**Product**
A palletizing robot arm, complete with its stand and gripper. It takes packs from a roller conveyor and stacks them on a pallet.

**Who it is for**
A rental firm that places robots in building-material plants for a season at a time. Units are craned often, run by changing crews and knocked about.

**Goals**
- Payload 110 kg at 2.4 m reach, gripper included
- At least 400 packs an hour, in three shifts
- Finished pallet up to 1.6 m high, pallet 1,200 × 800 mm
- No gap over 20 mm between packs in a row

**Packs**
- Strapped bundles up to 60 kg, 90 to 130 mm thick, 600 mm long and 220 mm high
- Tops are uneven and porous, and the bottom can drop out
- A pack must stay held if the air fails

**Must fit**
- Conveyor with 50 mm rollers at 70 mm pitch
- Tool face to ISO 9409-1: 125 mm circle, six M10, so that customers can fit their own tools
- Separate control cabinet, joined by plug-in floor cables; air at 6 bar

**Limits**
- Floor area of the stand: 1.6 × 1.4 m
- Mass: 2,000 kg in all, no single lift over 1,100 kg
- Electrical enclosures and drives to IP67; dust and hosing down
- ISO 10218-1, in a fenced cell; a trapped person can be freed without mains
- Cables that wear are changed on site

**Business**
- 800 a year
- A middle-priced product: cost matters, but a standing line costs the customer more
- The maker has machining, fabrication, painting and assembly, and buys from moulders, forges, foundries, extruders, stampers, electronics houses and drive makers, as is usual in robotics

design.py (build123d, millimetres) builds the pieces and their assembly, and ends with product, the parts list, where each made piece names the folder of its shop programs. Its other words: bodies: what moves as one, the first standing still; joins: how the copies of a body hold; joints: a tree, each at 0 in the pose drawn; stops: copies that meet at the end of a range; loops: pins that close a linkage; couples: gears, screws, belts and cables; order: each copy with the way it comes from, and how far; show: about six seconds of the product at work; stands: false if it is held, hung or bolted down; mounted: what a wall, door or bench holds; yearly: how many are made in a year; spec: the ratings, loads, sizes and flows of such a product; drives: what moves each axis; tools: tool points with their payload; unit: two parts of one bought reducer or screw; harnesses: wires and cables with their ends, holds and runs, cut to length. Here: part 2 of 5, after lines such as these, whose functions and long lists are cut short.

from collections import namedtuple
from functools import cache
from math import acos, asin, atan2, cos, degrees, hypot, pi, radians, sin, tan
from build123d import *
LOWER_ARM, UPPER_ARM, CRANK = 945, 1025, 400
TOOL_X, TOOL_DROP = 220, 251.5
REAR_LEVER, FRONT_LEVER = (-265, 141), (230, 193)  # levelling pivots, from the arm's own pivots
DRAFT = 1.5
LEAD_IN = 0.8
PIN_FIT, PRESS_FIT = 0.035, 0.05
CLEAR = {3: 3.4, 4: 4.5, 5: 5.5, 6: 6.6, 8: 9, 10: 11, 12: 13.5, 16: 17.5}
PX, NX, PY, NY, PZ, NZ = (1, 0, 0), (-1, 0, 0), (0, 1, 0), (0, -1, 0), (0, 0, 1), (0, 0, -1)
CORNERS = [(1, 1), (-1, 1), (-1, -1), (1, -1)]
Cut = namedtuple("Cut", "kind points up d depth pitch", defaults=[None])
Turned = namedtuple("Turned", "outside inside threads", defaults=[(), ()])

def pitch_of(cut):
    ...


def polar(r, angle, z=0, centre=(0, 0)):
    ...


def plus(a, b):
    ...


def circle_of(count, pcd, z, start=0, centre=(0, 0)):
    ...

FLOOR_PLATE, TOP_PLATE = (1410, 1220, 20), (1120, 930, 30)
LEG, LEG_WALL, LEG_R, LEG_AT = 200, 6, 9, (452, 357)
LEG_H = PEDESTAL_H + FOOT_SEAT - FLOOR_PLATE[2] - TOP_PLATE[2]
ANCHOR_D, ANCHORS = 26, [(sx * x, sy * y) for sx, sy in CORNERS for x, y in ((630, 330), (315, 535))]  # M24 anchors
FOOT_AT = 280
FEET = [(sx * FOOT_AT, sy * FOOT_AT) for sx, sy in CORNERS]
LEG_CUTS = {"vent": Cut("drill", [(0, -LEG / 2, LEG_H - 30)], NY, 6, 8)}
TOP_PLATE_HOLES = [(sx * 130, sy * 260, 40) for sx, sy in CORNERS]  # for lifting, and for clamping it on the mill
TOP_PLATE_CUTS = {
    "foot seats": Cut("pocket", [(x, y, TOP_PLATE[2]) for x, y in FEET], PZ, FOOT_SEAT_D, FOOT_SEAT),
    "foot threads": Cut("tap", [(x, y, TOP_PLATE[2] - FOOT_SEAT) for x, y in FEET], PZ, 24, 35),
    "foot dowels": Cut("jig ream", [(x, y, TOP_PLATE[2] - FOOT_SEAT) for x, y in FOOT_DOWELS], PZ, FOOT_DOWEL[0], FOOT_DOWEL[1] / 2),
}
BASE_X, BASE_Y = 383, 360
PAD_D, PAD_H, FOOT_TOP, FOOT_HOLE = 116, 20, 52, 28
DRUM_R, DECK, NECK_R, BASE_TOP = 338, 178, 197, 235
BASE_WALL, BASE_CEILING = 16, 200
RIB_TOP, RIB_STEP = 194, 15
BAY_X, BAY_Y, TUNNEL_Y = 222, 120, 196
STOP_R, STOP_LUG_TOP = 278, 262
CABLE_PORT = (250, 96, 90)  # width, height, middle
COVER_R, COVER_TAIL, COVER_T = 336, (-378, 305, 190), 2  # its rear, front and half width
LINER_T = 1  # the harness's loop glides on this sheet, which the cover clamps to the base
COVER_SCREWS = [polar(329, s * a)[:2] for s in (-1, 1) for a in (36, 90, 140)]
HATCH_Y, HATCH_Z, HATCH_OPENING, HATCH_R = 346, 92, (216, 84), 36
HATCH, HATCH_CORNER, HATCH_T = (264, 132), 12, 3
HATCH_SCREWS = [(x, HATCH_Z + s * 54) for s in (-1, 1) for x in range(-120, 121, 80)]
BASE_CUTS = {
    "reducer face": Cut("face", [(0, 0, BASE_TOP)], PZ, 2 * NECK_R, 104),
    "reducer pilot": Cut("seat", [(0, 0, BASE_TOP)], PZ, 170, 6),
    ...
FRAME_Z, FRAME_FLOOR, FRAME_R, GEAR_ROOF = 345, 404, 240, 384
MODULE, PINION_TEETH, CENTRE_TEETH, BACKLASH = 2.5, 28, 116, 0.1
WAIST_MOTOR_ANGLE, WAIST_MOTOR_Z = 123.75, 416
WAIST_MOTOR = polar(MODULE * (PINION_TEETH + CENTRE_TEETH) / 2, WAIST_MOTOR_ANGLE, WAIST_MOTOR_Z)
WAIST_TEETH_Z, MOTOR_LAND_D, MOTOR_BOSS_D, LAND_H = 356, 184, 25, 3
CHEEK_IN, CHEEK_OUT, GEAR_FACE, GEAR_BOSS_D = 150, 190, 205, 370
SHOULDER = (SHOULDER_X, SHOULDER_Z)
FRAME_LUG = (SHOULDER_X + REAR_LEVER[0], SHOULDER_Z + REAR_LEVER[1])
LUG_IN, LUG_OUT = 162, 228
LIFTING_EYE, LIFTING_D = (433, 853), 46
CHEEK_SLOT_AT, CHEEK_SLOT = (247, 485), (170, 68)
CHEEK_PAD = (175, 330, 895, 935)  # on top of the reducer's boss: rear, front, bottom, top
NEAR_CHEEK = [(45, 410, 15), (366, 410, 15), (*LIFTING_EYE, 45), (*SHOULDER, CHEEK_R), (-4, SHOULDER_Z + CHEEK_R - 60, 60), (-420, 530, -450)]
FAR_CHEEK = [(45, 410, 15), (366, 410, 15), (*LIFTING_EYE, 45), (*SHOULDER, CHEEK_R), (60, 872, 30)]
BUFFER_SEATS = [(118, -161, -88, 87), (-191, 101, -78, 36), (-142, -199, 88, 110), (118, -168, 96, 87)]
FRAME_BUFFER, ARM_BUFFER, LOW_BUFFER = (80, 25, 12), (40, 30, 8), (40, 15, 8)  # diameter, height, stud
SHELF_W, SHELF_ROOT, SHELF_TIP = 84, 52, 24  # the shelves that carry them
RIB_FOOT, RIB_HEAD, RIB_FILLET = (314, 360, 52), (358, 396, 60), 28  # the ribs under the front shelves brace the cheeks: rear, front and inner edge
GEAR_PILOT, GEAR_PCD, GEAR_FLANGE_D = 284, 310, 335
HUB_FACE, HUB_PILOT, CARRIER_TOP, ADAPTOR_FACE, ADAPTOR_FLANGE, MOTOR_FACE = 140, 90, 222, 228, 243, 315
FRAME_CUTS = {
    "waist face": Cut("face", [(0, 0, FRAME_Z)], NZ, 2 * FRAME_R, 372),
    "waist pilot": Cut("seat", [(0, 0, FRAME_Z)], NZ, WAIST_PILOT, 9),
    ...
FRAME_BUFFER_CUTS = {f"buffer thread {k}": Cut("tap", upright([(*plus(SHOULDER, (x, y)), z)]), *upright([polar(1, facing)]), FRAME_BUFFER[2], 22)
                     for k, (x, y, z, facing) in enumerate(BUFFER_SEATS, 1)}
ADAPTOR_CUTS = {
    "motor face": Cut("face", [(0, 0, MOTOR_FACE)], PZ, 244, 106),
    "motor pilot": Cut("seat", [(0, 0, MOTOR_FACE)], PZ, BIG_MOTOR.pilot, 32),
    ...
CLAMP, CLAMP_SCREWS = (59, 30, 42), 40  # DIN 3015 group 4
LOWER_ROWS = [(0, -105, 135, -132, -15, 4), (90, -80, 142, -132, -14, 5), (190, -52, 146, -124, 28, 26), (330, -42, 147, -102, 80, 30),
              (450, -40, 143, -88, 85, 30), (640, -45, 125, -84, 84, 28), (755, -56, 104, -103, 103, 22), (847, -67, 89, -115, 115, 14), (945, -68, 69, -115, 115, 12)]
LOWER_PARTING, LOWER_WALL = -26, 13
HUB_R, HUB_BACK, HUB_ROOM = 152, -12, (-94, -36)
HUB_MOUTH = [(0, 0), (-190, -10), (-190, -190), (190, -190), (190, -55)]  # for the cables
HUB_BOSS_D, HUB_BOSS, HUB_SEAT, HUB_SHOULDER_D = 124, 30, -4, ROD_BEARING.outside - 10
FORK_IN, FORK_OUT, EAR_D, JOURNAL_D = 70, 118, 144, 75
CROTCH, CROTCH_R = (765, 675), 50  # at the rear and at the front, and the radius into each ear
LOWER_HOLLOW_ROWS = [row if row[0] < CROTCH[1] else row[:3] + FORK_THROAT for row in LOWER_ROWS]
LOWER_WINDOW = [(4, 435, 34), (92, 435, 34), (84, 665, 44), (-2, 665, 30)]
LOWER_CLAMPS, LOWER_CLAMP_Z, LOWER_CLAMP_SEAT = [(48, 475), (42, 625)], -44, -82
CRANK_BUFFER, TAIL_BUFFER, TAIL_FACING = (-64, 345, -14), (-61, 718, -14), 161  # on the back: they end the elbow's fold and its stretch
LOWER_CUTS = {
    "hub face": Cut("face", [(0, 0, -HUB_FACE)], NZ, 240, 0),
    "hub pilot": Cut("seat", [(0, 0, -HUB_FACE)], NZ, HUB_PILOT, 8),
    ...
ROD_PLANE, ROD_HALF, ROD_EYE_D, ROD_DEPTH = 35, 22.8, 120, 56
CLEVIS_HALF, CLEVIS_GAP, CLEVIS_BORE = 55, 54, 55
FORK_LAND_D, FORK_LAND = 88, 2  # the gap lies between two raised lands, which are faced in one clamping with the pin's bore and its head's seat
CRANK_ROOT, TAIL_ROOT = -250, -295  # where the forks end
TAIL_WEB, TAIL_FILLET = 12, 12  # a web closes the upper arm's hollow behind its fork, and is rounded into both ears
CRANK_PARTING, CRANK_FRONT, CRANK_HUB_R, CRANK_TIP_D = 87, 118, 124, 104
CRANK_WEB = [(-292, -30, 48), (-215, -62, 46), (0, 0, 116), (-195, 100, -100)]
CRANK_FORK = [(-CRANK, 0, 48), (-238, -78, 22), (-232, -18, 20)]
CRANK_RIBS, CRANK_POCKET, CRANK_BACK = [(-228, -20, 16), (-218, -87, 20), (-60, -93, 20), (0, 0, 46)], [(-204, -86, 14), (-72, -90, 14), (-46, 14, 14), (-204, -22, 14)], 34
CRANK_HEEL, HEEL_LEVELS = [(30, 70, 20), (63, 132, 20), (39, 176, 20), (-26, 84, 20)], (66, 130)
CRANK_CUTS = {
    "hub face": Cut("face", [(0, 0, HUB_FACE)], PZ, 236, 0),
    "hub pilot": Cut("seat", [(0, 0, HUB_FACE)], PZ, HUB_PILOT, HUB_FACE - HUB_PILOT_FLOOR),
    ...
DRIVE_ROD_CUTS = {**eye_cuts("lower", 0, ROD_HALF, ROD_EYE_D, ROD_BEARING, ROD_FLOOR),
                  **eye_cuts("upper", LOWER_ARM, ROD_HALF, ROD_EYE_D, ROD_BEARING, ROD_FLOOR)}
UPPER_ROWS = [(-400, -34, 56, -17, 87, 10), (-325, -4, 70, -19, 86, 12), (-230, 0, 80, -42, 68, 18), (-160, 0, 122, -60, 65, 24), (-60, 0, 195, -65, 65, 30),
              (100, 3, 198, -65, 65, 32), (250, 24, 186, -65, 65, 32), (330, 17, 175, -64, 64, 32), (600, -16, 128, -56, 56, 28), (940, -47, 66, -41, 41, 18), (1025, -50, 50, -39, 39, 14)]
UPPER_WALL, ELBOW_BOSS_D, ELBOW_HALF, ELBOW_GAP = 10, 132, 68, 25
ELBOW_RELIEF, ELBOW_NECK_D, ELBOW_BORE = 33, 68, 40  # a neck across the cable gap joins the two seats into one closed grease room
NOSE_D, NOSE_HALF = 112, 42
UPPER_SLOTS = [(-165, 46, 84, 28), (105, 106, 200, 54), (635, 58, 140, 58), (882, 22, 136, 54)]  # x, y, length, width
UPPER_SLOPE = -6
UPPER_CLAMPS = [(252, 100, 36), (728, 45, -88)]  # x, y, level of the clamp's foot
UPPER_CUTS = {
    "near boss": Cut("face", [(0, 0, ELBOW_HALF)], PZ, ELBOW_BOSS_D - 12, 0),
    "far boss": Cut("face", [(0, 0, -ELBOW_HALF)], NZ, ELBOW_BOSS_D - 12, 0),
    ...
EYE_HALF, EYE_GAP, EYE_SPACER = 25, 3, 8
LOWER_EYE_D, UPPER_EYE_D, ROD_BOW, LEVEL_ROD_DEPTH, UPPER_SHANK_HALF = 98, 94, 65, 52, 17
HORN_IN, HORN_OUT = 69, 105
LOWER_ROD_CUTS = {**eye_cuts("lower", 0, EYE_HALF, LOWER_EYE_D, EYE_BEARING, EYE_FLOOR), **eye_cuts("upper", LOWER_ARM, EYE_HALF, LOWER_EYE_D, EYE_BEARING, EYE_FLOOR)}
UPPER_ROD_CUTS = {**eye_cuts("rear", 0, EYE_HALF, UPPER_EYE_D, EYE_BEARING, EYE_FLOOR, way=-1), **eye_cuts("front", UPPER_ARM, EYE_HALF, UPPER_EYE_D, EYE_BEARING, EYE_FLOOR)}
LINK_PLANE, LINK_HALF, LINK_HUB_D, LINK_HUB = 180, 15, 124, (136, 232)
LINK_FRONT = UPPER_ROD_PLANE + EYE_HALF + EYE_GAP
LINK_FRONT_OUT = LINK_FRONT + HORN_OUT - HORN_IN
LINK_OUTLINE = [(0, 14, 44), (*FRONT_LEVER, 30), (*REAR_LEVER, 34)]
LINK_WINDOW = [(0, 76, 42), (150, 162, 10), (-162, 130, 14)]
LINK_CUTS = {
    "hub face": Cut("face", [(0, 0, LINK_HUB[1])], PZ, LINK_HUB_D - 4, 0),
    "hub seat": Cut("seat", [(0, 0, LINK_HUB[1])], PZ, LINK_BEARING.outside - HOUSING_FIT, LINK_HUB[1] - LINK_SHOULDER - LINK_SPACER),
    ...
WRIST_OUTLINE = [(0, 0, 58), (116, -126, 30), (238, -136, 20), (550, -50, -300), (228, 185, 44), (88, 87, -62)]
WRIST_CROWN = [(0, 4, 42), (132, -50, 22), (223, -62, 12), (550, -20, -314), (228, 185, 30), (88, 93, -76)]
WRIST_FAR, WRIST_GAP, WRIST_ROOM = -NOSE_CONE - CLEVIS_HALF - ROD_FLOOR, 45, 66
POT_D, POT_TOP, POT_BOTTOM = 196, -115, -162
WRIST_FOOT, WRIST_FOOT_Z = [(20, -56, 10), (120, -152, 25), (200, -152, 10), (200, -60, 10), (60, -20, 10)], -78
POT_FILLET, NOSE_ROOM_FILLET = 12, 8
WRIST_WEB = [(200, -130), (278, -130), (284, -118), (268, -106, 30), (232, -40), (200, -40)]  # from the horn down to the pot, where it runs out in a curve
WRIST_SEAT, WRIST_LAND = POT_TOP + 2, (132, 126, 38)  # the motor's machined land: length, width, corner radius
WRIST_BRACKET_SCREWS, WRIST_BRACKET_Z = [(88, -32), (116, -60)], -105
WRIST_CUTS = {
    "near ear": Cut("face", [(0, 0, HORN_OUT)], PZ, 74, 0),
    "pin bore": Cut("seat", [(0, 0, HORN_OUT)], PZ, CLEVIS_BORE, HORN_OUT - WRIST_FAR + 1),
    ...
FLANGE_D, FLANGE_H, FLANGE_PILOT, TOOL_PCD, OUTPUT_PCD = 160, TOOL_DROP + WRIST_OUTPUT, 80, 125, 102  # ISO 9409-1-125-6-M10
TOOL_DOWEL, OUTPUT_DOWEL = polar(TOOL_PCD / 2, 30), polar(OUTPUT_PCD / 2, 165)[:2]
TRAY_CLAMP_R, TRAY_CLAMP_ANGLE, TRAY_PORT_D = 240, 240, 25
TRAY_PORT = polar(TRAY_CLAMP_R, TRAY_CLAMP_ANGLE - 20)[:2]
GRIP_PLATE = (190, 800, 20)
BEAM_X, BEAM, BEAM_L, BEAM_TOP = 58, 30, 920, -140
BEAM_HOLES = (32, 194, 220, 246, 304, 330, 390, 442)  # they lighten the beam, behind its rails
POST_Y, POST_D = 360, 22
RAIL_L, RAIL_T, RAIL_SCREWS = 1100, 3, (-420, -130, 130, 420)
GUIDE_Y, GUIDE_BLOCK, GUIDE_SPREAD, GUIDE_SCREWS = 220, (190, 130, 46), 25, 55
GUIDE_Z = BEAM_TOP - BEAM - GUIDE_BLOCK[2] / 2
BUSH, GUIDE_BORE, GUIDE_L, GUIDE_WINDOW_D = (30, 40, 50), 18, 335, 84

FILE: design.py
SENSOR_Y, SENSOR_BLOCK, SENSOR_TOP, SENSOR_SCREWS, SENSOR_SCREW_Z = 300, (55, 30, 72), -126, 18, -186
CYLINDER_Y, CYLINDER = 80, (150, 76)
CYLINDER_BORE, STROKE, PISTON = 63, 80, (-52, -28)  # the bore lies between the mounting threads, which are in the end caps
CYLINDER_Z = BEAM_TOP + CYLINDER[1] / 2
CYLINDER_PORT_X, CYLINDER_SCREWS, PISTON_END, ELBOW_FITTING = 60, 20, 82, (12, 15)
# The carrier is an extruded angle: the guides and the lug stand on it, and the clamp plate is screwed to its hanging leg. It keeps its full width from end to end
CARRIER_Z, CARRIER_T, CARRIER_X, CARRIER_Y = -219, 14, (48, 160), 280
CARRIER_LEG, ROOT_FILLET = (15, 50), 8
CARRIER_ROOT = (CARRIER_X[0] + CARRIER_LEG[0], CARRIER_Z - CARRIER_T)
CARRIER_SECTION = [*((x, CARRIER_Z) for x in CARRIER_X), (CARRIER_X[1], CARRIER_ROOT[1]), plus(CARRIER_ROOT, (ROOT_FILLET, 0)), plus(CARRIER_ROOT, (0, -ROOT_FILLET)),
                   *((x, CARRIER_Z - CARRIER_LEG[1]) for x in (CARRIER_ROOT[0], CARRIER_X[0]))]
JAW_T, JAW_L, JAW_BOTTOM = 10, 660, -504
JAW_X = CARRIER_X[0] - JAW_T
JAW_SCREWS = [(y, CARRIER_Z - 22) for y in range(-240, 241, 80)]
JAW_HOLE_D, JAW_HOLE_PITCH, JAW_ROWS, JAW_ROW_PITCH, JAW_TOP_ROW = 22, 40, 7, 30, -290
FINGERS, FINGER_W, FINGER_PITCH, FINGER_DROP = 10, 20, 70, 18  # they hang below the plate's edge, and dip 8 between a conveyor's 50 mm rollers
FINGER_T, FINGER_TIP, COMB_BACK = 4, 2, 20
COMB_SCREWS = [(2 * k * FINGER_PITCH, JAW_BOTTOM + COMB_BACK / 2) for k in range(-2, 3)]
JAW_PAD_T, JAW_PAD_Z = 2, (JAW_BOTTOM + 1, -252)  # rubber lining
PACKS = (88, 130)  # the thinnest leaves each piston 8 mm of travel; the jaw gives 3 of them, or 5 on a low, soft pack, at 65 MPa
FINGERS_CLEAR = 4  # on the pallet the valve is centred as soon as the fingers are so far out from under the pack
# One switch is taught the window in which a piston stops on a pack, the other where the fingers are clear. Their size, and the strokes at their middles
SWITCH, SWITCH_STROKES = (36, 5, 5), (sum(PACKS) / 4 - JAW_X + JAW_PAD_T, sum(PACKS) / 4 - FINGER_TIP + FINGERS_CLEAR)
T_SLOT, T_SLOT_NECK, SWITCH_PLAY = (6.5, 3.2), (5.2, 4.4), 0.2  # width and height over the floor of the cylinder's slots
T_SLOT_FLOOR = CYLINDER[1] / 2 - T_SLOT_NECK[1]
JAW_RODS = (-GUIDE_Y - GUIDE_SPREAD, GUIDE_Y - GUIDE_SPREAD)
HOLDER, LUG, LUG_T = (60, 60, 45), (60, 50, 132), 20
UPRIGHT_X = CARRIER_X[1] - HOLDER[0] / 2
# A pinion between two racks keeps the jaws centred, so that both cylinders hold a pack against its swing
SYNC_TEETH, SYNC_BUSH, BRIDGE = 28, (16, 20, 16), (2 * BEAM_X + BEAM, 30, 25)
RACK_LINE = MODULE * SYNC_TEETH / 2
RACK_X, RACK_Y, RACK_T, RACK_GAPS, RACK_SPACER = (-100, 155), (RACK_LINE - MODULE, RACK_LINE - MODULE + 20), 20, range(-12, 3), (8.4, 21, 4)
RACK_Z = CARRIER_Z + RACK_SPACER[2]  # each rack passes over the other jaw's carrier
RACK_SCREWS = [(x, sum(RACK_Y) / 2) for x in (85, 145)]
JAW_PINION = Turned([(2 * (RACK_LINE + MODULE), 0, RACK_T - 0.2)], [(SYNC_BUSH[1], 0, RACK_T - 0.2)])
RACK_CUTS = {"threads": Cut("tap", [(x, y, 0) for x, y in RACK_SCREWS], NZ, 8, RACK_T + 3)}
BRIDGE_CUTS = {
    "threads": Cut("tap", [(s * BEAM_X, 0, 0) for s in (-1, 1)], PZ, 8, BRIDGE[2] + 3),
    "pivot thread": Cut("tap", [(0, 0, -BRIDGE[2])], NZ, 12, BRIDGE[2] + 4),
}
VALVE, VALVE_Y = (150, 90, 32), -235
VALVE_SCREWS = [(sx * 67, VALVE_Y + sy * 35) for sx, sy in CORNERS]
PUSH_ROD = Turned([(20, 0, 58)])
PUSH_ROD_CUTS = {"piston thread": Cut("tap", [(0, 0, 0)], NZ, 12, 19), "lug thread": Cut("tap", [(0, 0, 58)], PZ, 8, 18)}
TRAY_CUTS = {
    "tool screws": Cut("drill", circle_of(6, TOOL_PCD, 0), PZ, CLEAR[10], 5),
    "dowel": Cut("drill", [TOOL_DOWEL], PZ, 10.5, 5),
    "clamp screws": Cut("drill", [polar(TRAY_CLAMP_R + s * CLAMP_SCREWS / 2, TRAY_CLAMP_ANGLE) for s in (-1, 1)], PZ, CLEAR[6], 5),
    "hose port": Cut("drill", [(*TRAY_PORT, 0)], PZ, TRAY_PORT_D, 5),
}
GRIP_PLATE_CUTS = {
    "pilot": Cut("ream", [(0, 0, GRIP_PLATE[2])], PZ, 25, 22),
    "dowel": Cut("ream", [(*TOOL_DOWEL[:2], GRIP_PLATE[2])], PZ, 10, 22),
    "tool screws": Cut("drill", circle_of(6, TOOL_PCD, GRIP_PLATE[2]), PZ, CLEAR[10], 22),
    "post screws": Cut("sunk", [(sx * BEAM_X, sy * POST_Y, GRIP_PLATE[2]) for sx, sy in CORNERS], PZ, 10, 22),
    "valve threads": Cut("tap", [(x, y, 0) for x, y in VALVE_SCREWS], NZ, 5, 11),
}
BEAM_CUTS = {
    "post screws": Cut("drill", [(0, s * POST_Y, 0) for s in (-1, 1)], PZ, CLEAR[10], BEAM + 2),
    "block screws": Cut("sunk", [(0, s * GUIDE_Y + t * GUIDE_SCREWS, 0) for s in (-1, 1) for t in (-1, 1)], PZ, 8, BEAM + 2),
    "cylinder screws": Cut("drill", [(0, s * CYLINDER_Y + t * CYLINDER_SCREWS, 0) for s in (-1, 1) for t in (-1, 1)], PZ, CLEAR[6], BEAM + 2),
    "rail threads": Cut("tap", [(BEAM / 2, y, -13) for y in RAIL_SCREWS], PX, 6, BEAM + 3),
    "bridge screw": Cut("sunk", [(0, 0, 0)], PZ, 8, BEAM + 2),
    "lightening": Cut("drill", [(BEAM / 2, s * y, -BEAM / 2) for s in (-1, 1) for y in BEAM_HOLES], PX, 18, BEAM + 2),
}
RAIL_CUTS = {"screws": Cut("drill", [(0, y, 0) for y in RAIL_SCREWS], NX, CLEAR[6], RAIL_T + 2)}
BUSH_ENDS = {"front": PX, "rear": NX}
GUIDE_BLOCK_CUTS = {
    "window": Cut("pocket", [(0, 0, GUIDE_BLOCK[2] / 2)], PZ, GUIDE_WINDOW_D, GUIDE_BLOCK[2] + 0.5),
    **{f"{end} seats": Cut("seat", [(out[0] * GUIDE_BLOCK[0] / 2, s * GUIDE_SPREAD, 0) for s in (-1, 1)], out, BUSH[1], BUSH[2]) for end, out in BUSH_ENDS.items()},
    **{f"{end} passages": Cut("pocket", [(out[0] * (GUIDE_BLOCK[0] / 2 - BUSH[2]), s * GUIDE_SPREAD, 0) for s in (-1, 1)], out, BUSH[0] + 6, GUIDE_BLOCK[0] / 2 - BUSH[2] + 0.5)
       for end, out in BUSH_ENDS.items()},
    "threads": Cut("tap", [(sx * BEAM_X, sy * GUIDE_SCREWS, GUIDE_BLOCK[2] / 2) for sx, sy in CORNERS], PZ, 8, 22),
    "end threads": Cut("tap", [(s * SENSOR_SCREWS, -GUIDE_BLOCK[1] / 2, SENSOR_SCREW_Z - GUIDE_Z) for s in (-1, 1)], NY, 6, 17),
}
SENSOR_BLOCK_CUTS = {
    "screws": Cut("drill", [(s * SENSOR_SCREWS, -SENSOR_BLOCK[1] / 2, SENSOR_SCREW_Z - SENSOR_TOP) for s in (-1, 1)], NY, CLEAR[6], 32),
    "sensor thread": Cut("tap", [(0, 0, 0)], PZ, 12, 44, 1),
    "sensor window": Cut("drill", [(0, 0, -SENSOR_BLOCK[2])], NZ, 14, 28),
}
HOLDER_FOOT, LUG_FOOT = (Cut("tap", [(sx * (length / 2 - 10), sy * (width / 2 - 8), 0) for sx, sy in CORNERS], NZ, 8, 23) for length, width, _ in (HOLDER, LUG))
HOLDER_CUTS = {"foot threads": HOLDER_FOOT, "rod seat": Cut("seat", [(-HOLDER[0] / 2, 0, GUIDE_Z - CARRIER_Z)], NX, BUSH[0] - PRESS_FIT, HOLDER[0] + 0.5)}  # the shaft is sold ground to h6
LUG_CUTS = {"foot threads": LUG_FOOT, "rod screw": Cut("drill", [(LUG[0] / 2, 0, CYLINDER_Z - CARRIER_Z)], PX, CLEAR[8], LUG_T + 2)}
UPRIGHTS = [*((y, HOLDER_FOOT) for y in JAW_RODS), (-CYLINDER_Y, LUG_FOOT)]
CARRIER_CUTS = {
    "upright screws": Cut("drill", [(*plus((UPRIGHT_X, y), at), CARRIER_Z) for y, foot in UPRIGHTS for at in foot.points], PZ, CLEAR[8], CARRIER_T + 2),
    "rack screws": Cut("drill", [(x, y, CARRIER_Z) for x, y in RACK_SCREWS], PZ, CLEAR[8], CARRIER_T + 2),
    "jaw threads": Cut("tap", [(CARRIER_X[0], y, z) for y, z in JAW_SCREWS], NX, 8, CARRIER_LEG[0] + 6),
}
JAW_CUTS = {
    "screws": Cut("sunk", [(y, z, 0) for y, z in JAW_SCREWS], NZ, 8, JAW_T + 2),
    "comb threads": Cut("tap", [(y, z, JAW_T) for y, z in COMB_SCREWS], PZ, 5, JAW_T + 2),
}
COMB_CUTS = {"screws": Cut("sunk", [(CARRIER_X[0] + FINGER_T, y, z) for y, z in COMB_SCREWS], PX, 5, FINGER_T + 2)}


# ================================================================ shapes that many pieces share
def belt(circles, z=0):
    """The outline that runs anticlockwise round circles (x, y, r); a negative r is a hollow, 0 a sharp corner."""
    spans = []
    for (x0, y0, r0), (x1, y1, r1) in zip(circles, [*circles[1:], circles[0]]):
        way = atan2(y1 - y0, x1 - x0) + asin((r0 - r1) / hypot(x1 - x0, y1 - y0))
        out = Vector(sin(way), -cos(way))
        spans.append((Vector(x0, y0, z) + out * r0, Vector(x1, y1, z) + out * r1))
    edges = []
    for (a, b), (c, _) in zip(spans, [*spans[1:], spans[0]]):
        edges.append(Edge.make_line(a, b))
        if (c - b).length > 1e-6:
            edges.append(Edge.make_tangent_arc(b, b - a, c))
    return Wire(edges)


def rounded(corners):
    """The circles of a polygon whose corners are (x, y) or (x, y, radius)."""
    circles = []
    for k, corner in enumerate(corners):
        a, b, c = (Vector(*corners[i % len(corners)][:2]) for i in (k - 1, k, k + 1))
        r = corner[2] if len(corner) > 2 else 0
        u, v = (a - b).normalized(), (c - b).normalized()
        centre = b + (u + v).normalized() * (r / sin(acos(u.dot(v)) / 2)) if r else b
        circles.append((centre.X, centre.Y, r if v.cross(u).Z > 0 else -r))
    return circles


def oblong(x0, x1, y0, y1, r=0):
    (x0, x1), (y0, y1) = sorted((x0, x1)), sorted((y0, y1))
    return [(x0 + r, y0 + r, r), (x1 - r, y0 + r, r), (x1 - r, y1 - r, r), (x0 + r, y1 - r, r)]


def slot(x, y, length, width, angle=0):
    return [(*polar(s * (length - width) / 2, angle, 0, (x, y))[:2], width / 2) for s in (-1, 1)]


def prism(circles, z0, z1):
    return Solid.extrude(Face(belt(circles, z0)), (0, 0, z1 - z0))


def rod(d, z0, z1, at=(0, 0)):
    return Solid.make_cylinder(d / 2, abs(z1 - z0), Plane((at[0], at[1], min(z0, z1))))


def slab(circles, z0, z1, edge=0):
    """Drawn from its outline at z0 to z1 with draft, its far edge rounded."""
    solid = Solid.extrude_taper(Face(belt(circles)), (0, 0, abs(z1 - z0)), DRAFT)
    if edge:
        solid = solid.fillet(edge, solid.faces().sort_by(Axis.Z)[-1].edges())
    return Pos(0, 0, z0) * (solid if z1 > z0 else solid.mirror(Plane.XY))


def plate(circles, z0, parting, z1, edge=0):
    """Drafted both ways from the parting."""
    return slab(circles, parting, z0, edge) + slab(circles, parting, z1, edge)


def wedge(low, z0, high, z1):
    return Solid.make_loft([belt(low, z0), belt(high, z1)], ruled=True)


def spun(corners, at=(0, 0)):
    """The section (r, z) or (r, z, radius), revolved about an upright axis."""
    return Pos(at[0], at[1]) * Solid.revolve(Plane.XZ * Face(belt(rounded(corners))), 360, Axis.Z)


def barrel(d, z0, parting, z1, at=(0, 0), edge=3):
    """A cast boss, d across at the parting."""
    low, high = (d / 2 - abs(z - parting) * tan(radians(DRAFT)) for z in (z0, z1))
    return spun([(0, z0), (low, z0, edge), (d / 2, parting), (high, z1, edge), (0, z1)], at)


def row_at(rows, x):
    """The row at x, on curves that pass through the given rows and never overshoot them."""
    rates = [[(v - u) / (b[0] - a[0]) for u, v in zip(a, b)] for a, b in zip(rows, rows[1:])]
    slopes = [rates[0], *([2 * p * q / (p + q) if p * q > 0 else 0 for p, q in zip(a, b)] for a, b in zip(rates, rates[1:])), rates[-1]]
    k = max(i for i in range(len(rows) - 1) if rows[i][0] <= x)
    h = rows[k + 1][0] - rows[k][0]
    t = (x - rows[k][0]) / h
    return [(1 + 2 * t) * (1 - t) ** 2 * a + t * (1 - t) ** 2 * h * p + t * t * (3 - 2 * t) * b + t * t * (t - 1) * h * q
            for a, b, p, q in zip(rows[k], rows[k + 1], slopes[k], slopes[k + 1])]


def limb(rows, parting, start, end, wall=0, steps=24):
    """An arm lofted along x through its rows, with draft from the parting; with a wall, the room inside it."""
    sections = []
    for k in range(steps + 1):
        x, y0, y1, z0, z1, r = row_at(rows, start + (end - start) * k / steps)
        y0, y1, z0, z1, r = y0 + wall, y1 - wall, z0 + wall, z1 - wall, r - wall / 2
        low, high = (abs(z - parting) * tan(radians(2 * DRAFT)) for z in (z0, z1))
        corners = [(y0, parting), (y0 + low, z0, r), (y1 - low, z0, r), (y1, parting), (y1 - high, z1, r), (y0 + high, z1, r)]
        sections.append(Plane.YZ * belt(rounded(corners), x))
    return Solid.make_loft(sections)


def aim(point, up):
    return Plane(point, z_dir=up).location


def drill_depth(cut):
    """How deep the drill's full diameter goes."""
    return cut.depth + {"tap": 2 * pitch_of(cut), "ream": 2}.get(cut.kind, 0)


def drill_size(cut):
    return {"tap": round(cut.d - pitch_of(cut), 1), "ream": cut.d - 0.3, "jig ream": cut.d - 0.3, "sunk": CLEAR.get(cut.d)}.get(cut.kind, cut.d)


def cutter(cut):
    """What one machined feature takes away, with its mouth at the origin."""
    r, core, deep = cut.d / 2, drill_size(cut) / 2, drill_depth(cut)
    point = [(0, -deep - 0.6 * core), (core, -deep)]
    if cut.kind in ("tap", "ream"):
        return spun([*point, (core, -cut.depth), (r, -cut.depth), (r, 0), (0, 0)])
    if cut.kind == "jig ream":
        return spun([*point, (r, -deep), (r, 0), (0, 0)])
    if cut.kind == "sunk":  # ISO 10642
        return spun([*point, (core, core - 1.12 * cut.d), (1.12 * cut.d, 0), (0, 0)])
    if cut.kind == "drill":
        return spun([*point, (core, 0), (0, 0)])
    if cut.kind == "seat":
        return spun([(0, -cut.depth), (r, -cut.depth), (r, -LEAD_IN), (r + LEAD_IN, 0), (0, 0)])
    return rod(cut.d, -cut.depth, 0)


def machined(cuts):
    """Takes the seats, pockets, grooves and holes out of the part that is being built."""
    for cut in cuts.values():
        if cut.kind != "face":
            tool = cutter(cut)
            add([aim(point, cut.up) * tool for point in cut.points], mode=Mode.SUBTRACT)


def contour(steps, inside=False, ends=(True, True)):
    """The (r, z) points of turned steps, with a lead-in on every edge that stands out."""
    points, way = [], -1 if inside else 1
    for k, (d, z0, z1) in enumerate(steps):
        below = way * (d - steps[k - 1][0]) > 2.5 if k else ends[0]
        above = way * (d - steps[k + 1][0]) > 2.5 if k + 1 < len(steps) else ends[1]
        points += [(d / 2 - way * LEAD_IN, z0), (d / 2, z0 + LEAD_IN)] if below else [(d / 2, z0)]
        points += [(d / 2, z1 - LEAD_IN), (d / 2 - way * LEAD_IN, z1)] if above else [(d / 2, z1)]
    return points


def bore_contour(piece):
    return contour(piece.inside, True, (piece.inside[0][1] == piece.outside[0][1], piece.inside[-1][2] == piece.outside[-1][2]))


def half_section(points):
    return Plane.XZ * Face(belt(rounded([(0, points[0][1]), *points, (0, points[-1][1])])))


def turned(piece, cuts=None):
    with BuildPart() as part:
        revolve(half_section(contour(piece.outside)), Axis.Z)
        if piece.inside:
            revolve(half_section(bore_contour(piece)), Axis.Z, mode=Mode.SUBTRACT)
        machined(cuts or {})
    return part.part


def gear_face(teeth):
    """Involute spur teeth, 20 degrees, with a tooth on +x."""
    pitch_r = MODULE * teeth / 2
    base_r = pitch_r * cos(radians(20))

    def flank(r, tooth, side):
        pressure = acos(min(base_r / r, 1))
        half = (pi * MODULE / 2 - BACKLASH) / (2 * pitch_r) + tan(radians(20)) - radians(20) - tan(pressure) + pressure
        return Vector(r * cos(2 * pi * tooth / teeth + side * half), r * sin(2 * pi * tooth / teeth + side * half))

    root, tip, edges = pitch_r - 1.25 * MODULE, pitch_r + MODULE, []
    for k in range(teeth):
        edges += [Edge.make_three_point_arc(*(flank(r, k, -1) for r in (root, pitch_r, tip))), Edge.make_line(flank(tip, k, -1), flank(tip, k, 1)),
                  Edge.make_three_point_arc(*(flank(r, k, 1) for r in (tip, pitch_r, root))), Edge.make_line(flank(root, k, 1), flank(root, k + 1, -1))]
    return Face(Wire(edges))


def bent_section(path, t):
    """Section of a sheet t thick, bent square at radius t; the metal lies to the left of the path."""
    points = [Vector(*p) for p in path]
    ways = [(b - a).normalized() for a, b in zip(points, points[1:])]
    lefts = [Vector(-w.Y, w.X) * t for w in ways]
    turns = [0, *(1 if a.cross(b).Z > 0 else -1 for a, b in zip(ways, ways[1:])), 0]
    others = [p + shift for p, shift in zip(points, [lefts[0], *(a + b for a, b in zip(lefts, lefts[1:])), lefts[-1]])]
    radius = {0: 0, 1: 2 * t, -1: t}
    near = [(p.X, p.Y, radius[turn]) for p, turn in zip(points, turns)]
    far = [(p.X, p.Y, radius[-turn]) for p, turn in zip(others, turns)]
    return Face(belt(rounded(near + far[::-1])))


# ================================================================ castings
def hatch_outline(size=HATCH, r=HATCH_CORNER):
    return [(x, HATCH_Z + z, r) for x, z, r in centred(size, r)]


@cache
def base_body():
    with BuildPart() as base:
        revolve(half_section([(DRUM_R, PAD_H), (DRUM_R - 5, DECK, 12), (NECK_R + 2, DECK, 6), (NECK_R, BASE_TOP)]), Axis.Z)
        add(slab(oblong(-BASE_X + 3, -200, -TUNNEL_Y, TUNNEL_Y, 16), PAD_H, DECK + 2, 8))
        add(slab(oblong(-BASE_X - 9, -360, -178, 178), PAD_H, 165) & prism(oblong(-BASE_X, 0, -200, 200), 0, 200))  # pad for the box
        add(Plane.XZ * prism(hatch_outline([side + 6 for side in HATCH], 15), -HATCH_Y, -NECK_R))  # pad for the hatch
        for sx, sy in CORNERS:  # feet, and the buttresses beside them
            add(slab(oblong(sx * 185, sx * (BASE_X - (sx < 0)), sy * 182, sy * BASE_Y, 14), PAD_H, FOOT_TOP, 6))
            add(spun([(0, 0), (PAD_D / 2 - 0.5, 0), (PAD_D / 2, PAD_H), (0, PAD_H)], (sx * FOOT_AT, sy * FOOT_AT)))
            add(wedge(oblong(sx * 156, sx * 204, sy * 240, sy * 356, 10), PAD_H, oblong(sx * 160, sx * 184, sy * 244, sy * 326, 10), DECK - 3))
        for sy in (-1, 1):
            add(wedge(oblong(240, 380, sy * 156, sy * 200, 10), PAD_H, oblong(244, 316, sy * 160, sy * 192, 10), DECK - 3))
        rib = wedge(oblong(190, 316, -8, 8, 3), DECK - 1, oblong(191, 290, -5, 5, 3), RIB_TOP)
        add([Rot(0, 0, s * a) * rib for s in (-1, 1) for a in range(45, 151, RIB_STEP)])
        add(slab(rounded([(-332, -52, 14), (-232, -38, 14), (-232, 38, 14), (-332, 52, 14)]), DECK, STOP_LUG_TOP, 6))
        add(slab(oblong(BAY_X - 4, 420, -BAY_Y - 4, BAY_Y + 4, 24), RIB_TOP + 2, FOOT_TOP, 8), mode=Mode.SUBTRACT)
    return base.part


@cache
def base_room():
    """The hollow under the deck, with its ways to axis 1 and to the box."""
    width, height, middle = CABLE_PORT
    with BuildPart() as room:
        inner, under = DRUM_R - BASE_WALL, DECK - 18
        revolve(half_section([(inner - 2, -40), (inner, PAD_H), (inner - 4, under, 8), (174, under, 8), (172, BASE_CEILING, 6), (52, BASE_CEILING), (50, BASE_TOP + 40)]), Axis.Z)
        add(prism(oblong(-BASE_X + 20, -200, -176, 176, 6), PAD_H, under + 2))
        add(slab(oblong(-BASE_X + 20, -200, -176, 176, 6), PAD_H, -40))
        add(slab(oblong(-312, -252, -24, 24, 10), under, STOP_LUG_TOP - 20, 6))
        add(prism(oblong(-BASE_X, -350, -width / 2, width / 2), middle - height / 2, middle + height / 2))
        add(Plane.XZ * prism(hatch_outline(HATCH_OPENING, HATCH_R), -HATCH_Y, -NECK_R))
        bay = oblong(BAY_X - 20, 420, -BAY_Y - 20, BAY_Y + 20, 30)
        add([prism(bay, PAD_H, DECK), wedge(oblong(BAY_X - 22, 420, -BAY_Y - 22, BAY_Y + 22, 32), -41, bay, PAD_H)], mode=Mode.SUBTRACT)
    return room.part


def foot_holes():
    return [barrel(FOOT_HOLE + 1, -25, PAD_H, FOOT_TOP + 25, foot, 0) for foot in FEET]


def make_base():
    with BuildPart() as base:
        add(base_body())
        add([base_room(), *foot_holes()], mode=Mode.SUBTRACT)
        machined(BASE_CUTS)
    return base.part


def base_sheet(t):
    rear, front, half = COVER_TAIL
    with BuildPart() as cover:
        with BuildSketch():
            Circle(COVER_R)
            add(Face(belt(oblong(rear, 0, -half, half, 10))))
            add(Face(belt(oblong(front, COVER_R + 1, -half, half))), mode=Mode.SUBTRACT)
            with Locations(*COVER_SCREWS):
                Circle(CLEAR[6] / 2, mode=Mode.SUBTRACT)
        extrude(amount=t)
    return cover.part


def make_base_cover():
    return base_sheet(COVER_T)


def make_cover_liner():
    return base_sheet(LINER_T)


def make_hatch_cover():
    return flat(hatch_outline(), HATCH_T, [(x, z, CLEAR[6]) for x, z in HATCH_SCREWS])


def cheek(outline):
    """One cheek of the frame, lying flat, with the reducer's boss, the pad above it and the sill under its slot."""
    with BuildPart() as part:
        add(plate(outline, CHEEK_IN, CHEEK_IN + 14, CHEEK_OUT, 9))
        add(spun([(0, CHEEK_OUT - 12), (GEAR_BOSS_D / 2, CHEEK_OUT - 12), (GEAR_BOSS_D / 2 - 3, GEAR_FACE, 5), (0, GEAR_FACE)], SHOULDER))
        add(slab(oblong(52, 376, 406, 434, 10), CHEEK_OUT - 12, CHEEK_OUT + 10, 6))
        add(slab(oblong(*CHEEK_PAD, 6), CHEEK_IN + 14, GEAR_FACE - 8, 3))
    return part.part


def motor_bosses(stock=0):
    return [rod(MOTOR_BOSS_D, WAIST_MOTOR_Z - LAND_H, WAIST_MOTOR_Z + stock, at) for at in FRAME_CUTS["motor threads"].points]


def shelf(x, y, z, facing):
    """A buffer's seat on the inside of its cheek, lying flat."""
    side, half = z / abs(z), SHELF_W / 2
    root, tip = (rounded([(-half, -depth, 12), (half, -depth, 12), (half, 0, 2), (-half, 0, 2)]) for depth in (SHELF_ROOT, SHELF_TIP))
    return Pos(*plus(SHOULDER, (x, y))) * Rot(0, 0, facing - 90) * wedge(root, side * (CHEEK_IN + 10), tip, z - side * half)


def front_rib(floor):
    """Deepest at its foot, which runs out into the floor in a fillet all round."""
    with BuildPart() as rib:
        add(wedge(oblong(*RIB_FOOT, 2 * CHEEK_OUT, 18), FRAME_FLOOR, oblong(*RIB_HEAD, 2 * CHEEK_OUT, 14), 562))
        add(prism(oblong(200, 500, -50, 500), FRAME_FLOOR - 6, FRAME_FLOOR))
        deck = max(rib.faces().filter_by(Plane.XY).group_by(Axis.Z)[1], key=lambda face: face.area)
        fillet(deck.inner_wires()[0].edges(), RIB_FILLET)
        add(prism(floor, 0, FRAME_FLOOR + RIB_FILLET) + prism(oblong(0, 500, 0, 500), FRAME_FLOOR + RIB_FILLET, 600), mode=Mode.INTERSECT)
        split(bisect_by=Plane.XZ.offset(-CHEEK_IN - 10))
    return rib.part


@cache
def frame_body():
    with BuildPart() as frame:
        revolve(half_section([(FRAME_R, FRAME_Z), (FRAME_R, FRAME_FLOOR + 9, 6), (FRAME_R - 14, FRAME_FLOOR + 9, 3), (FRAME_R - 20, FRAME_FLOOR, 3)]), Axis.Z)
        add(prism(oblong(40, 300, -CHEEK_IN - 10, CHEEK_IN + 10), FRAME_FLOOR, FRAME_FLOOR + 12), mode=Mode.SUBTRACT)
        add(rod(250, FRAME_FLOOR, FRAME_FLOOR + 12, WAIST_MOTOR), mode=Mode.SUBTRACT)
        add(spun([(0, 366), (112, 366, 6), (123, 384, 6), (123, WAIST_MOTOR_Z - LAND_H), (0, WAIST_MOTOR_Z - LAND_H)], WAIST_MOTOR))
        add([rod(MOTOR_LAND_D, WAIST_MOTOR_Z - LAND_H, WAIST_MOTOR_Z, WAIST_MOTOR), *motor_bosses()])
        floor = oblong(50, 376, -178, 178, 22)
        add(prism(floor, 386, FRAME_FLOOR))
        add(wedge([(90, -130, 22), (312, -36, 36), (312, 36, 36), (90, 130, 22)], FRAME_Z + 5, floor, 386))  # nose
        add(rod(64, FRAME_Z, FRAME_Z + 8, (STOP_R, 0)))
        add(Plane.XZ * cheek(NEAR_CHEEK))
        add(Plane.XZ * cheek(FAR_CHEEK).mirror(Plane.XY))
        add(Plane.XZ * spun([(0, CHEEK_OUT - 10), (52, CHEEK_OUT - 10), (42, CHEEK_OUT + 14, 20), (38, LUG_OUT), (0, LUG_OUT)], FRAME_LUG))
        add([Plane.XZ * (shelf(*seat) & prism(oblong(36, 500, 400, 950), -GEAR_FACE, GEAR_FACE)) for seat in BUFFER_SEATS])  # clear of the waist motor's screws
        add([front_rib(floor), front_rib(floor).mirror(Plane.XZ)])
    return frame.part


def frame_rooms():
    """Gear room, cable bore and the recess for the lug pin's head."""
    gear_room = spun([(0, FRAME_Z - 8), (186, FRAME_Z - 8), (184, GEAR_ROOF, 6), (62, GEAR_ROOF), (62, FRAME_FLOOR + 8), (0, FRAME_FLOOR + 8)])
    return [gear_room, Plane.XZ * rod(56, CHEEK_IN - 2, LUG_IN - 2, FRAME_LUG)]


def frame_windows():
    """Cable slots and lifting eyes through both cheeks."""
    return [Plane.XZ * prism(slot(*CHEEK_SLOT_AT, *CHEEK_SLOT), -GEAR_FACE, GEAR_FACE), Plane.XZ * rod(LIFTING_D, -GEAR_FACE - 5, GEAR_FACE + 5, LIFTING_EYE)]


def make_frame():
    with BuildPart() as frame:
        add(frame_body())
        add(frame_rooms() + frame_windows(), mode=Mode.SUBTRACT)
        machined(FRAME_CUTS | FRAME_BUFFER_CUTS)
    return frame.part


def adaptor_body():
    r = GEAR_FLANGE_D / 2
    return spun([(0, ADAPTOR_FACE), (r, ADAPTOR_FACE), (r - 0.5, ADAPTOR_FLANGE, 2), (141, ADAPTOR_FLANGE, 3), (139, 268, 6), (130, 276, 6), (126, MOTOR_FACE, 4), (0, MOTOR_FACE)])


def adaptor_room():
    return spun([(0, ADAPTOR_FACE - 35), (120, ADAPTOR_FACE - 35), (121, ADAPTOR_FACE), (119, 262), (112, MOTOR_FACE - 31, 2), (54, MOTOR_FACE - 31), (52, MOTOR_FACE + 30), (0, MOTOR_FACE + 30)])


def make_motor_adaptor():
    with BuildPart() as adaptor:
        add(adaptor_body())
        add(adaptor_room(), mode=Mode.SUBTRACT)
        machined(ADAPTOR_CUTS)
    return adaptor.part


def lower_limb(start, end, wall=0):
    rows = [(y, -front, -rear, *rest) for y, rear, front, *rest in (LOWER_HOLLOW_ROWS if wall else LOWER_ROWS)]
    return Rot(0, 0, 90) * limb(rows, LOWER_PARTING - wall, start, end, wall, 36)


@cache
def lower_arm_body():
    with BuildPart() as arm:
        add(lower_limb(0, LOWER_ARM))
        revolve(half_section([(120, -HUB_FACE), (122, -HUB_FACE + 4), (HUB_R - 3, -HUB_FACE + 4, 8), (HUB_R, LOWER_PARTING), (HUB_R - 1, HUB_BACK, 6),
                              (HUB_BOSS_D / 2, HUB_BACK, 12), (HUB_BOSS_D / 2 - 1.5, HUB_BOSS)]), Axis.Z)
        add(barrel(EAR_D + 4, -FORK_OUT, LOWER_PARTING, FORK_OUT, (0, LOWER_ARM), 2))
        for outline in ([(-30, 296), (-30, 400), (CRANK_BUFFER[0] - 1, 378, 6), (CRANK_BUFFER[0] - 1, 304, 6)],  # lugs on the back
                        [(-30, 455), (-30, 545), (-54, 525, 6), (-54, 475, 6)], [(-42, 676), (-46, 748), *(polar(s * 23, TAIL_FACING - 90, r, TAIL_BUFFER) for s, r in ((1, 0), (-1, 3)))]):
            add(plate(rounded(outline), LOWER_PARTING - 24, LOWER_PARTING, LOWER_PARTING + 36))
    return arm.part


def fork_gap():
    """The room for the upper arm between the lower arm's ears."""
    with BuildPart() as gap:
        add(prism(rounded([(-110, CROTCH[0] + 18), (150, CROTCH[1] - 12), (150, 1060), (-110, 1060)]), -FORK_IN, FORK_IN))
        fillet(gap.faces().sort_by(Axis.Y)[0].edges().filter_by(Plane.XY), CROTCH_R)
    return gap.part

@cache
def lower_arm_room():
    """The hollow from the hub's cable mouth to the fork."""
    with BuildPart() as room:
        add(lower_limb(135, 790, LOWER_WALL))
        add(rod(2 * (HUB_R - 16), *HUB_ROOM))
        add(prism(rounded([(-60, 60), (118, 60), (118, 200), (-24, 200)]), *HUB_ROOM))
        add(prism(rounded(HUB_MOUTH), *HUB_ROOM))
        add(barrel(HUB_SHOULDER_D - 5, -50, LOWER_PARTING, HUB_BOSS + 35, edge=0))
        add(fork_gap())
        add(prism(rounded(LOWER_WINDOW), 0, 125))
        add(prism(oblong(12, 80, 512, 590, 26), -125, 0))
        add([prism(oblong(x - 32, x + 32, y - 14, y + 14, 8), -110, LOWER_CLAMP_Z) for x, y in LOWER_CLAMPS], mode=Mode.SUBTRACT)
    return room.part


LOWER_BUFFER_CUTS = {"crank buffer": Cut("tap", [(CRANK_BUFFER[0] - 1, *CRANK_BUFFER[1:])], NX, ARM_BUFFER[2], 16),
                     "tail buffer": Cut("tap", [TAIL_BUFFER], polar(1, TAIL_FACING), ARM_BUFFER[2], 15)}


def make_lower_arm():
    with BuildPart() as arm:
        add(lower_arm_body())
        add(lower_arm_room(), mode=Mode.SUBTRACT)
        machined(LOWER_CUTS | LOWER_BUFFER_CUTS)
    return arm.part


@cache
def crank_body():
    with BuildPart() as crank:
        revolve(half_section([(CRANK_HUB_R, CRANK_PARTING), (CRANK_HUB_R - 2, HUB_FACE, 4)]), Axis.Z)
        add(slab(CRANK_WEB, CRANK_PARTING, CRANK_FRONT, 6))
        add(slab(CRANK_RIBS, CRANK_PARTING, CRANK_BACK, 4) - slab(rounded(CRANK_POCKET), CRANK_BACK - 1, CRANK_PARTING - 1, 8))
        add(plate(CRANK_HEEL, HEEL_LEVELS[0], CRANK_PARTING, HEEL_LEVELS[1], 3))
        add(slab(CRANK_FORK, CRANK_PARTING, ROD_PLANE - CLEVIS_HALF + 3, 2))
        add(barrel(CRANK_TIP_D, ROD_PLANE - CLEVIS_HALF, CRANK_PARTING, ROD_PLANE + CLEVIS_HALF, (-CRANK, 0), 2))
        add(wedge([(-285, -34, 22), (-70, -40, 34)], 117, [(-135, -40, 10), (-70, -40, 20)], 135))  # rib up to the hub
    return crank.part


def fork_lands(stock=0):
    return [rod(FORK_LAND_D, ROD_PLANE + s * (CLEVIS_GAP / 2 - stock), ROD_PLANE + s * (CLEVIS_GAP / 2 + FORK_LAND), (-CRANK, 0)) for s in (-1, 1)]


def clevis_gap(root, low=ROD_PLANE - CLEVIS_GAP / 2 - FORK_LAND, high=ROD_PLANE + CLEVIS_GAP / 2 + FORK_LAND):
    """The room for the drive rod's eye in crank and tail."""
    return prism(oblong(-CRANK - 90, root, -135, 110, 10), low, high) - fork_lands()


def crank_rooms():
    return [clevis_gap(CRANK_ROOT), barrel(50, CRANK_BACK - 30, CRANK_PARTING, HUB_FACE + 30, edge=0)]


def make_crank():
    with BuildPart() as crank:
        add(crank_body())
        add(crank_rooms(), mode=Mode.SUBTRACT)
        machined(CRANK_CUTS)
    return crank.part


def shank(length, eye_r, depth, blend, reach):
    """Outline of a straight rod that flares into its two eyes."""
    y = depth / 2 + blend
    return [(0, 0, eye_r), (reach, -y, -blend), (length - reach, -y, -blend), (length, 0, eye_r), (length - reach, y, -blend), (reach, y, -blend)]


@cache
def drive_rod_body():
    with BuildPart() as bar:
        add(plate(shank(LOWER_ARM, ROD_EYE_D / 2 - 5, ROD_DEPTH, 80, 88), -20, 0, 20, 5))
        add([barrel(ROD_EYE_D, -ROD_HALF, 0, ROD_HALF, (x, 0)) for x in (0, LOWER_ARM)])
        add([slab(oblong(76, LOWER_ARM - 76, -16, 16, 12), s * 21, s * 8, 5) for s in (-1, 1)], mode=Mode.SUBTRACT)
    return bar.part


def make_drive_rod():
    with BuildPart() as bar:
        add(drive_rod_body())
        machined(DRIVE_ROD_CUTS)
    return bar.part


def bowed(start, half, r):
    """A band along the lower levelling rod, which bows back to pass over the shoulder motor."""
    knee, rise = 205, ROD_BOW * start / 205
    low = [(start, rise - half - 5, r), (knee + 4, ROD_BOW - half, 260)]
    high = [(start - 4, rise + half + 5, r), (knee - 4, ROD_BOW + half, 300)]
    other_end = lambda corners: [(LOWER_ARM - x, y, radius) for x, y, radius in corners]
    return rounded([*low, *other_end(low[::-1]), *other_end(high), *high[::-1]])


@cache
def lower_rod_body():
    with BuildPart() as bar:
        add(plate(bowed(8, LEVEL_ROD_DEPTH / 2, 10), -21, 0, 21, 4))
        add([barrel(LOWER_EYE_D, -EYE_HALF, 0, EYE_HALF, (x, 0)) for x in (0, LOWER_ARM)])
        add([slab(bowed(60, 16, 9), s * 22, s * 11, 4) for s in (-1, 1)], mode=Mode.SUBTRACT)
    return bar.part


def make_lower_levelling_rod():
    with BuildPart() as bar:
        add(lower_rod_body())
        machined(LOWER_ROD_CUTS)
    return bar.part


@cache
def upper_rod_body():
    with BuildPart() as bar:
        add(plate(shank(UPPER_ARM, UPPER_EYE_D / 2 - 5, LEVEL_ROD_DEPTH - 4, 300, 135), -UPPER_SHANK_HALF, 0, UPPER_SHANK_HALF, 9))
        add([barrel(UPPER_EYE_D, -EYE_HALF, 0, EYE_HALF, (x, 0)) for x in (0, UPPER_ARM)])
    return bar.part


def make_upper_levelling_rod():
    with BuildPart() as bar:
        add(upper_rod_body())
        machined(UPPER_ROD_CUTS)
    return bar.part


@cache
def upper_arm_body():
    x, y, z = UPPER_CLAMPS[1]
    with BuildPart() as arm:
        add(limb(UPPER_ROWS, 0, -CRANK, UPPER_ARM, steps=58))
        add(barrel(ELBOW_BOSS_D, -ELBOW_HALF, 0, ELBOW_HALF, edge=2))
        add(plate([(0, 0, 62), (118, -62, -66), (170, 34, 20), (-120, 32, 20), (-102, -44, -46)], -58, 0, 58, 8))  # blends into the boss
        add(plate(rounded([(20, -16), (255, 22, 2), (255, 50, 2), (20, 52)]), -ELBOW_HALF + 2, 0, ELBOW_HALF - 2, 1.5))  # square rib from the boss along the lower edge
        add(plate(rounded([(-328, 56), (-262, 56), (-294, 102, 5), (-325, 104, 5)]), -12, 0, 5, 2))  # lug on the tail
        add(plate(rounded([(718, 90), (868, 60), (864, 92, 4), (722, 120, 4)]), -26, 0, 26, 2))  # raised rim of the slot on top
        add(plate(slot(984, -50, 30, 14, 90), -7, 0, 7, 2))  # pip under the nose
        add(barrel(ROD_EYE_D, ROD_PLANE - CLEVIS_HALF, 0, ROD_PLANE + CLEVIS_HALF, (-CRANK, 0), 2))
        add(barrel(NOSE_D, -NOSE_HALF, 0, NOSE_HALF, (UPPER_ARM, 0), 2))
        add(slab(oblong(x - 16, x + 16, y - 32, y + 32, 9), -44, z, 2))  # seat of the outer cable clamp
    return arm.part


def tail_gap():
    """The room for the drive rod in the tail, under the roof that joins the ears."""
    half = CLEVIS_GAP / 2 + FORK_LAND
    with BuildPart() as gap:
        add(clevis_gap(TAIL_ROOT))
        add(Plane.XZ * prism(oblong(-2 * CRANK, TAIL_ROOT, ROD_PLANE - half, ROD_PLANE + half, TAIL_FILLET), -CRANK, CRANK), mode=Mode.INTERSECT)
        add(prism(rounded([(-335, 120), (-335, 52, 20), (TAIL_ROOT + TAIL_WEB, 23), (TAIL_ROOT + TAIL_WEB, 120)]), -10, 80), mode=Mode.SUBTRACT)
    return gap.part


@cache
def upper_arm_room():
    """The hollow, the slots in both sides and on top, and the cable gap between the elbow's two bearings."""
    x, y, z = UPPER_CLAMPS[0]
    with BuildPart() as room:
        add(limb(UPPER_ROWS, 8, TAIL_ROOT + TAIL_WEB, 958, UPPER_WALL, 48))
        add(prism(oblong(x - 16, x + 16, y - 32, y + 32, 8), z, 80), mode=Mode.SUBTRACT)
        add([prism(slot(*sizes, UPPER_SLOPE), -100, 100) for sizes in UPPER_SLOTS])
        add(rod(ELBOW_BOSS_D - 4, -ELBOW_HALF, ELBOW_HALF), mode=Mode.SUBTRACT)  # a whole ring round each bearing
        add(prism(oblong(-135, 200, -100, 72, 10), -ELBOW_GAP, ELBOW_GAP))
        neck, flare = ELBOW_NECK_D / 2, ELBOW_GAP + 1
        add(spun([(0, -flare), (neck + 12, -flare), (neck, -flare, 10), (neck, flare, 10), (neck + 12, flare), (0, flare)]), mode=Mode.SUBTRACT)
        add(Plane.XZ * prism(slot(790, 0, 130, 36), -135, -60))
        add(tail_gap())
    return room.part


def make_upper_arm():
    with BuildPart() as arm:
        add(upper_arm_body())
        add(upper_arm_room(), mode=Mode.SUBTRACT)
        machined(UPPER_CUTS)
    return arm.part


@cache
def link_body():
    low, high = LINK_PLANE - LINK_HALF, LINK_PLANE + LINK_HALF
    with BuildPart() as link:
        add(plate(LINK_OUTLINE, low, LINK_PLANE, high, 6))
        mouth = [(x, y, r + 5) for x, y, r in LINK_WINDOW]
        add([wedge(LINK_WINDOW, LINK_PLANE, mouth, z) for z in (low - 1, high + 1)], mode=Mode.SUBTRACT)
        add([slab([(x, y, r + 13) for x, y, r in LINK_WINDOW], z + s, z - 5 * s, 3) for z, s in ((low, -1), (high, 1))], mode=Mode.SUBTRACT)
        add(barrel(LINK_HUB_D, LINK_HUB[0], LINK_PLANE, LINK_HUB[1], edge=0))
        add(barrel(92, LUG_IN, LINK_PLANE, LUG_OUT, REAR_LEVER, 2))
        add(barrel(90, LINK_FRONT, LINK_PLANE, LINK_FRONT_OUT, FRONT_LEVER, 1.5))
    return link.part


def make_triangular_link():
    with BuildPart() as link:
        add(link_body())
        machined(LINK_CUTS)
    return link.part


def wrist_side(height, steps=7):
    sections = []
    for k in range(steps + 1):
        turn, full = radians(80) * k / steps, radians(80)
        share = 0.2 * k / steps + 0.8 * ((1 - cos(turn)) / (1 - cos(full))) ** 1.4
        circles = [tuple(u + (v - u) * share for u, v in zip(a, b)) for a, b in zip(WRIST_OUTLINE, WRIST_CROWN)]
        sections.append(belt(circles, height * sin(turn) / sin(full)))
    return Solid.make_loft(sections)


ON_TOOL_AXIS = Pos(TOOL_X, 0, 0) * Rot(-90, 0, 0)


def pot_boss():
    """The boss over the fill plug."""
    return plate(oblong(TOOL_X + 70, TOOL_X + POT_D / 2 - 1, POT_TOP - 15, POT_TOP + 9, 4), -13, 0, 13, 3)


@cache
def wrist_body():
    with BuildPart() as wrist:
        add([wrist_side(HORN_OUT - 1.5), wrist_side(WRIST_FAR + 2)])
        add(barrel(82, WRIST_FAR, 0, HORN_OUT, edge=1))
        add(barrel(92, 40, 60, HORN_OUT, FRONT_LEVER, 4))
        add(slab([(x, y, 12) for x, y in WRIST_BRACKET_SCREWS], -40, WRIST_BRACKET_Z))
        add(ON_TOOL_AXIS * spun([(0, POT_BOTTOM), (POT_D / 2, POT_BOTTOM), (POT_D / 2, POT_TOP, 12), (0, POT_TOP)]))
        add(slab(rounded(WRIST_WEB), 50, WRIST_ROOM + 10))
        add(slab(rounded(WRIST_FOOT), -20, WRIST_FOOT_Z, 8))
        add(pot_boss())
    return wrist.part


@cache
def wrist_room():
    """Rooms for the arm's nose, the motor and the gearing."""
    with BuildPart() as room:
        add(prism([(-90, -70, 30), (0, 0, 63), (50, 230, 30), (-90, 230, 30)], -WRIST_GAP, WRIST_GAP))
        fillet(room.faces().sort_by(Axis.Z)[0].edges(), NOSE_ROOM_FILLET)
        add(prism([(0, 0, 40), (118, POT_TOP + 14, 14), (340, POT_TOP, 0), (340, 262, 0), (60, 262, 0)], -WRIST_GAP - 1, WRIST_ROOM))
        add(prism(rounded([(146, POT_TOP, POT_FILLET), (340, POT_TOP), (340, 262), (70, 262), (70, 36), (146, -40, 30)]), -110, 0))
        add(ON_TOOL_AXIS * spun([(0, POT_BOTTOM - 8), (69, POT_BOTTOM - 8), (68, POT_BOTTOM + 14), (62, POT_TOP - 18), (44, POT_TOP - 18), (44, POT_TOP + 8), (0, POT_TOP + 8)]))
        add(pot_boss(), mode=Mode.SUBTRACT)
    return room.part


def wrist_land(stock=0):
    return ON_TOOL_AXIS * (prism(centred(WRIST_LAND, WRIST_LAND[2]), POT_TOP - 1, WRIST_SEAT + stock) - rod(88, POT_TOP - 1, WRIST_SEAT + stock))


def make_wrist_housing():
    with BuildPart() as wrist:
        add(wrist_body())
        add(wrist_room(), mode=Mode.SUBTRACT)
        add(wrist_land())
        machined(WRIST_CUTS)
    return wrist.part


# ================================================================ pedestal
def flat(circles, t, holes=(), cuts=None):
    """A piece cut from plate: its outline, its round holes (x, y, d), and what is drilled afterwards."""
    with BuildPart() as part:
        with BuildSketch():
            add(Face(belt(circles)))
            for x, y, d in holes:
                with Locations((x, y)):
                    Circle(d / 2, mode=Mode.SUBTRACT)
        extrude(amount=t)
        machined(cuts or {})
    return part.part


def centred(size, r=0):
    return oblong(-size[0] / 2, size[0] / 2, -size[1] / 2, size[1] / 2, r)


def make_floor_plate():
    return flat(centred(FLOOR_PLATE, 25), FLOOR_PLATE[2], [(x, y, ANCHOR_D) for x, y in ANCHORS])


def make_top_plate():
    return flat(centred(TOP_PLATE, 5), TOP_PLATE[2], TOP_PLATE_HOLES, TOP_PLATE_CUTS)


def make_leg():
    with BuildPart() as leg:
        with BuildSketch():
            RectangleRounded(LEG, LEG, LEG_R)
            RectangleRounded(LEG - 2 * LEG_WALL, LEG - 2 * LEG_WALL, LEG_R - LEG_WALL, mode=Mode.SUBTRACT)
        extrude(amount=LEG_H)
        machined(LEG_CUTS)
    return leg.part
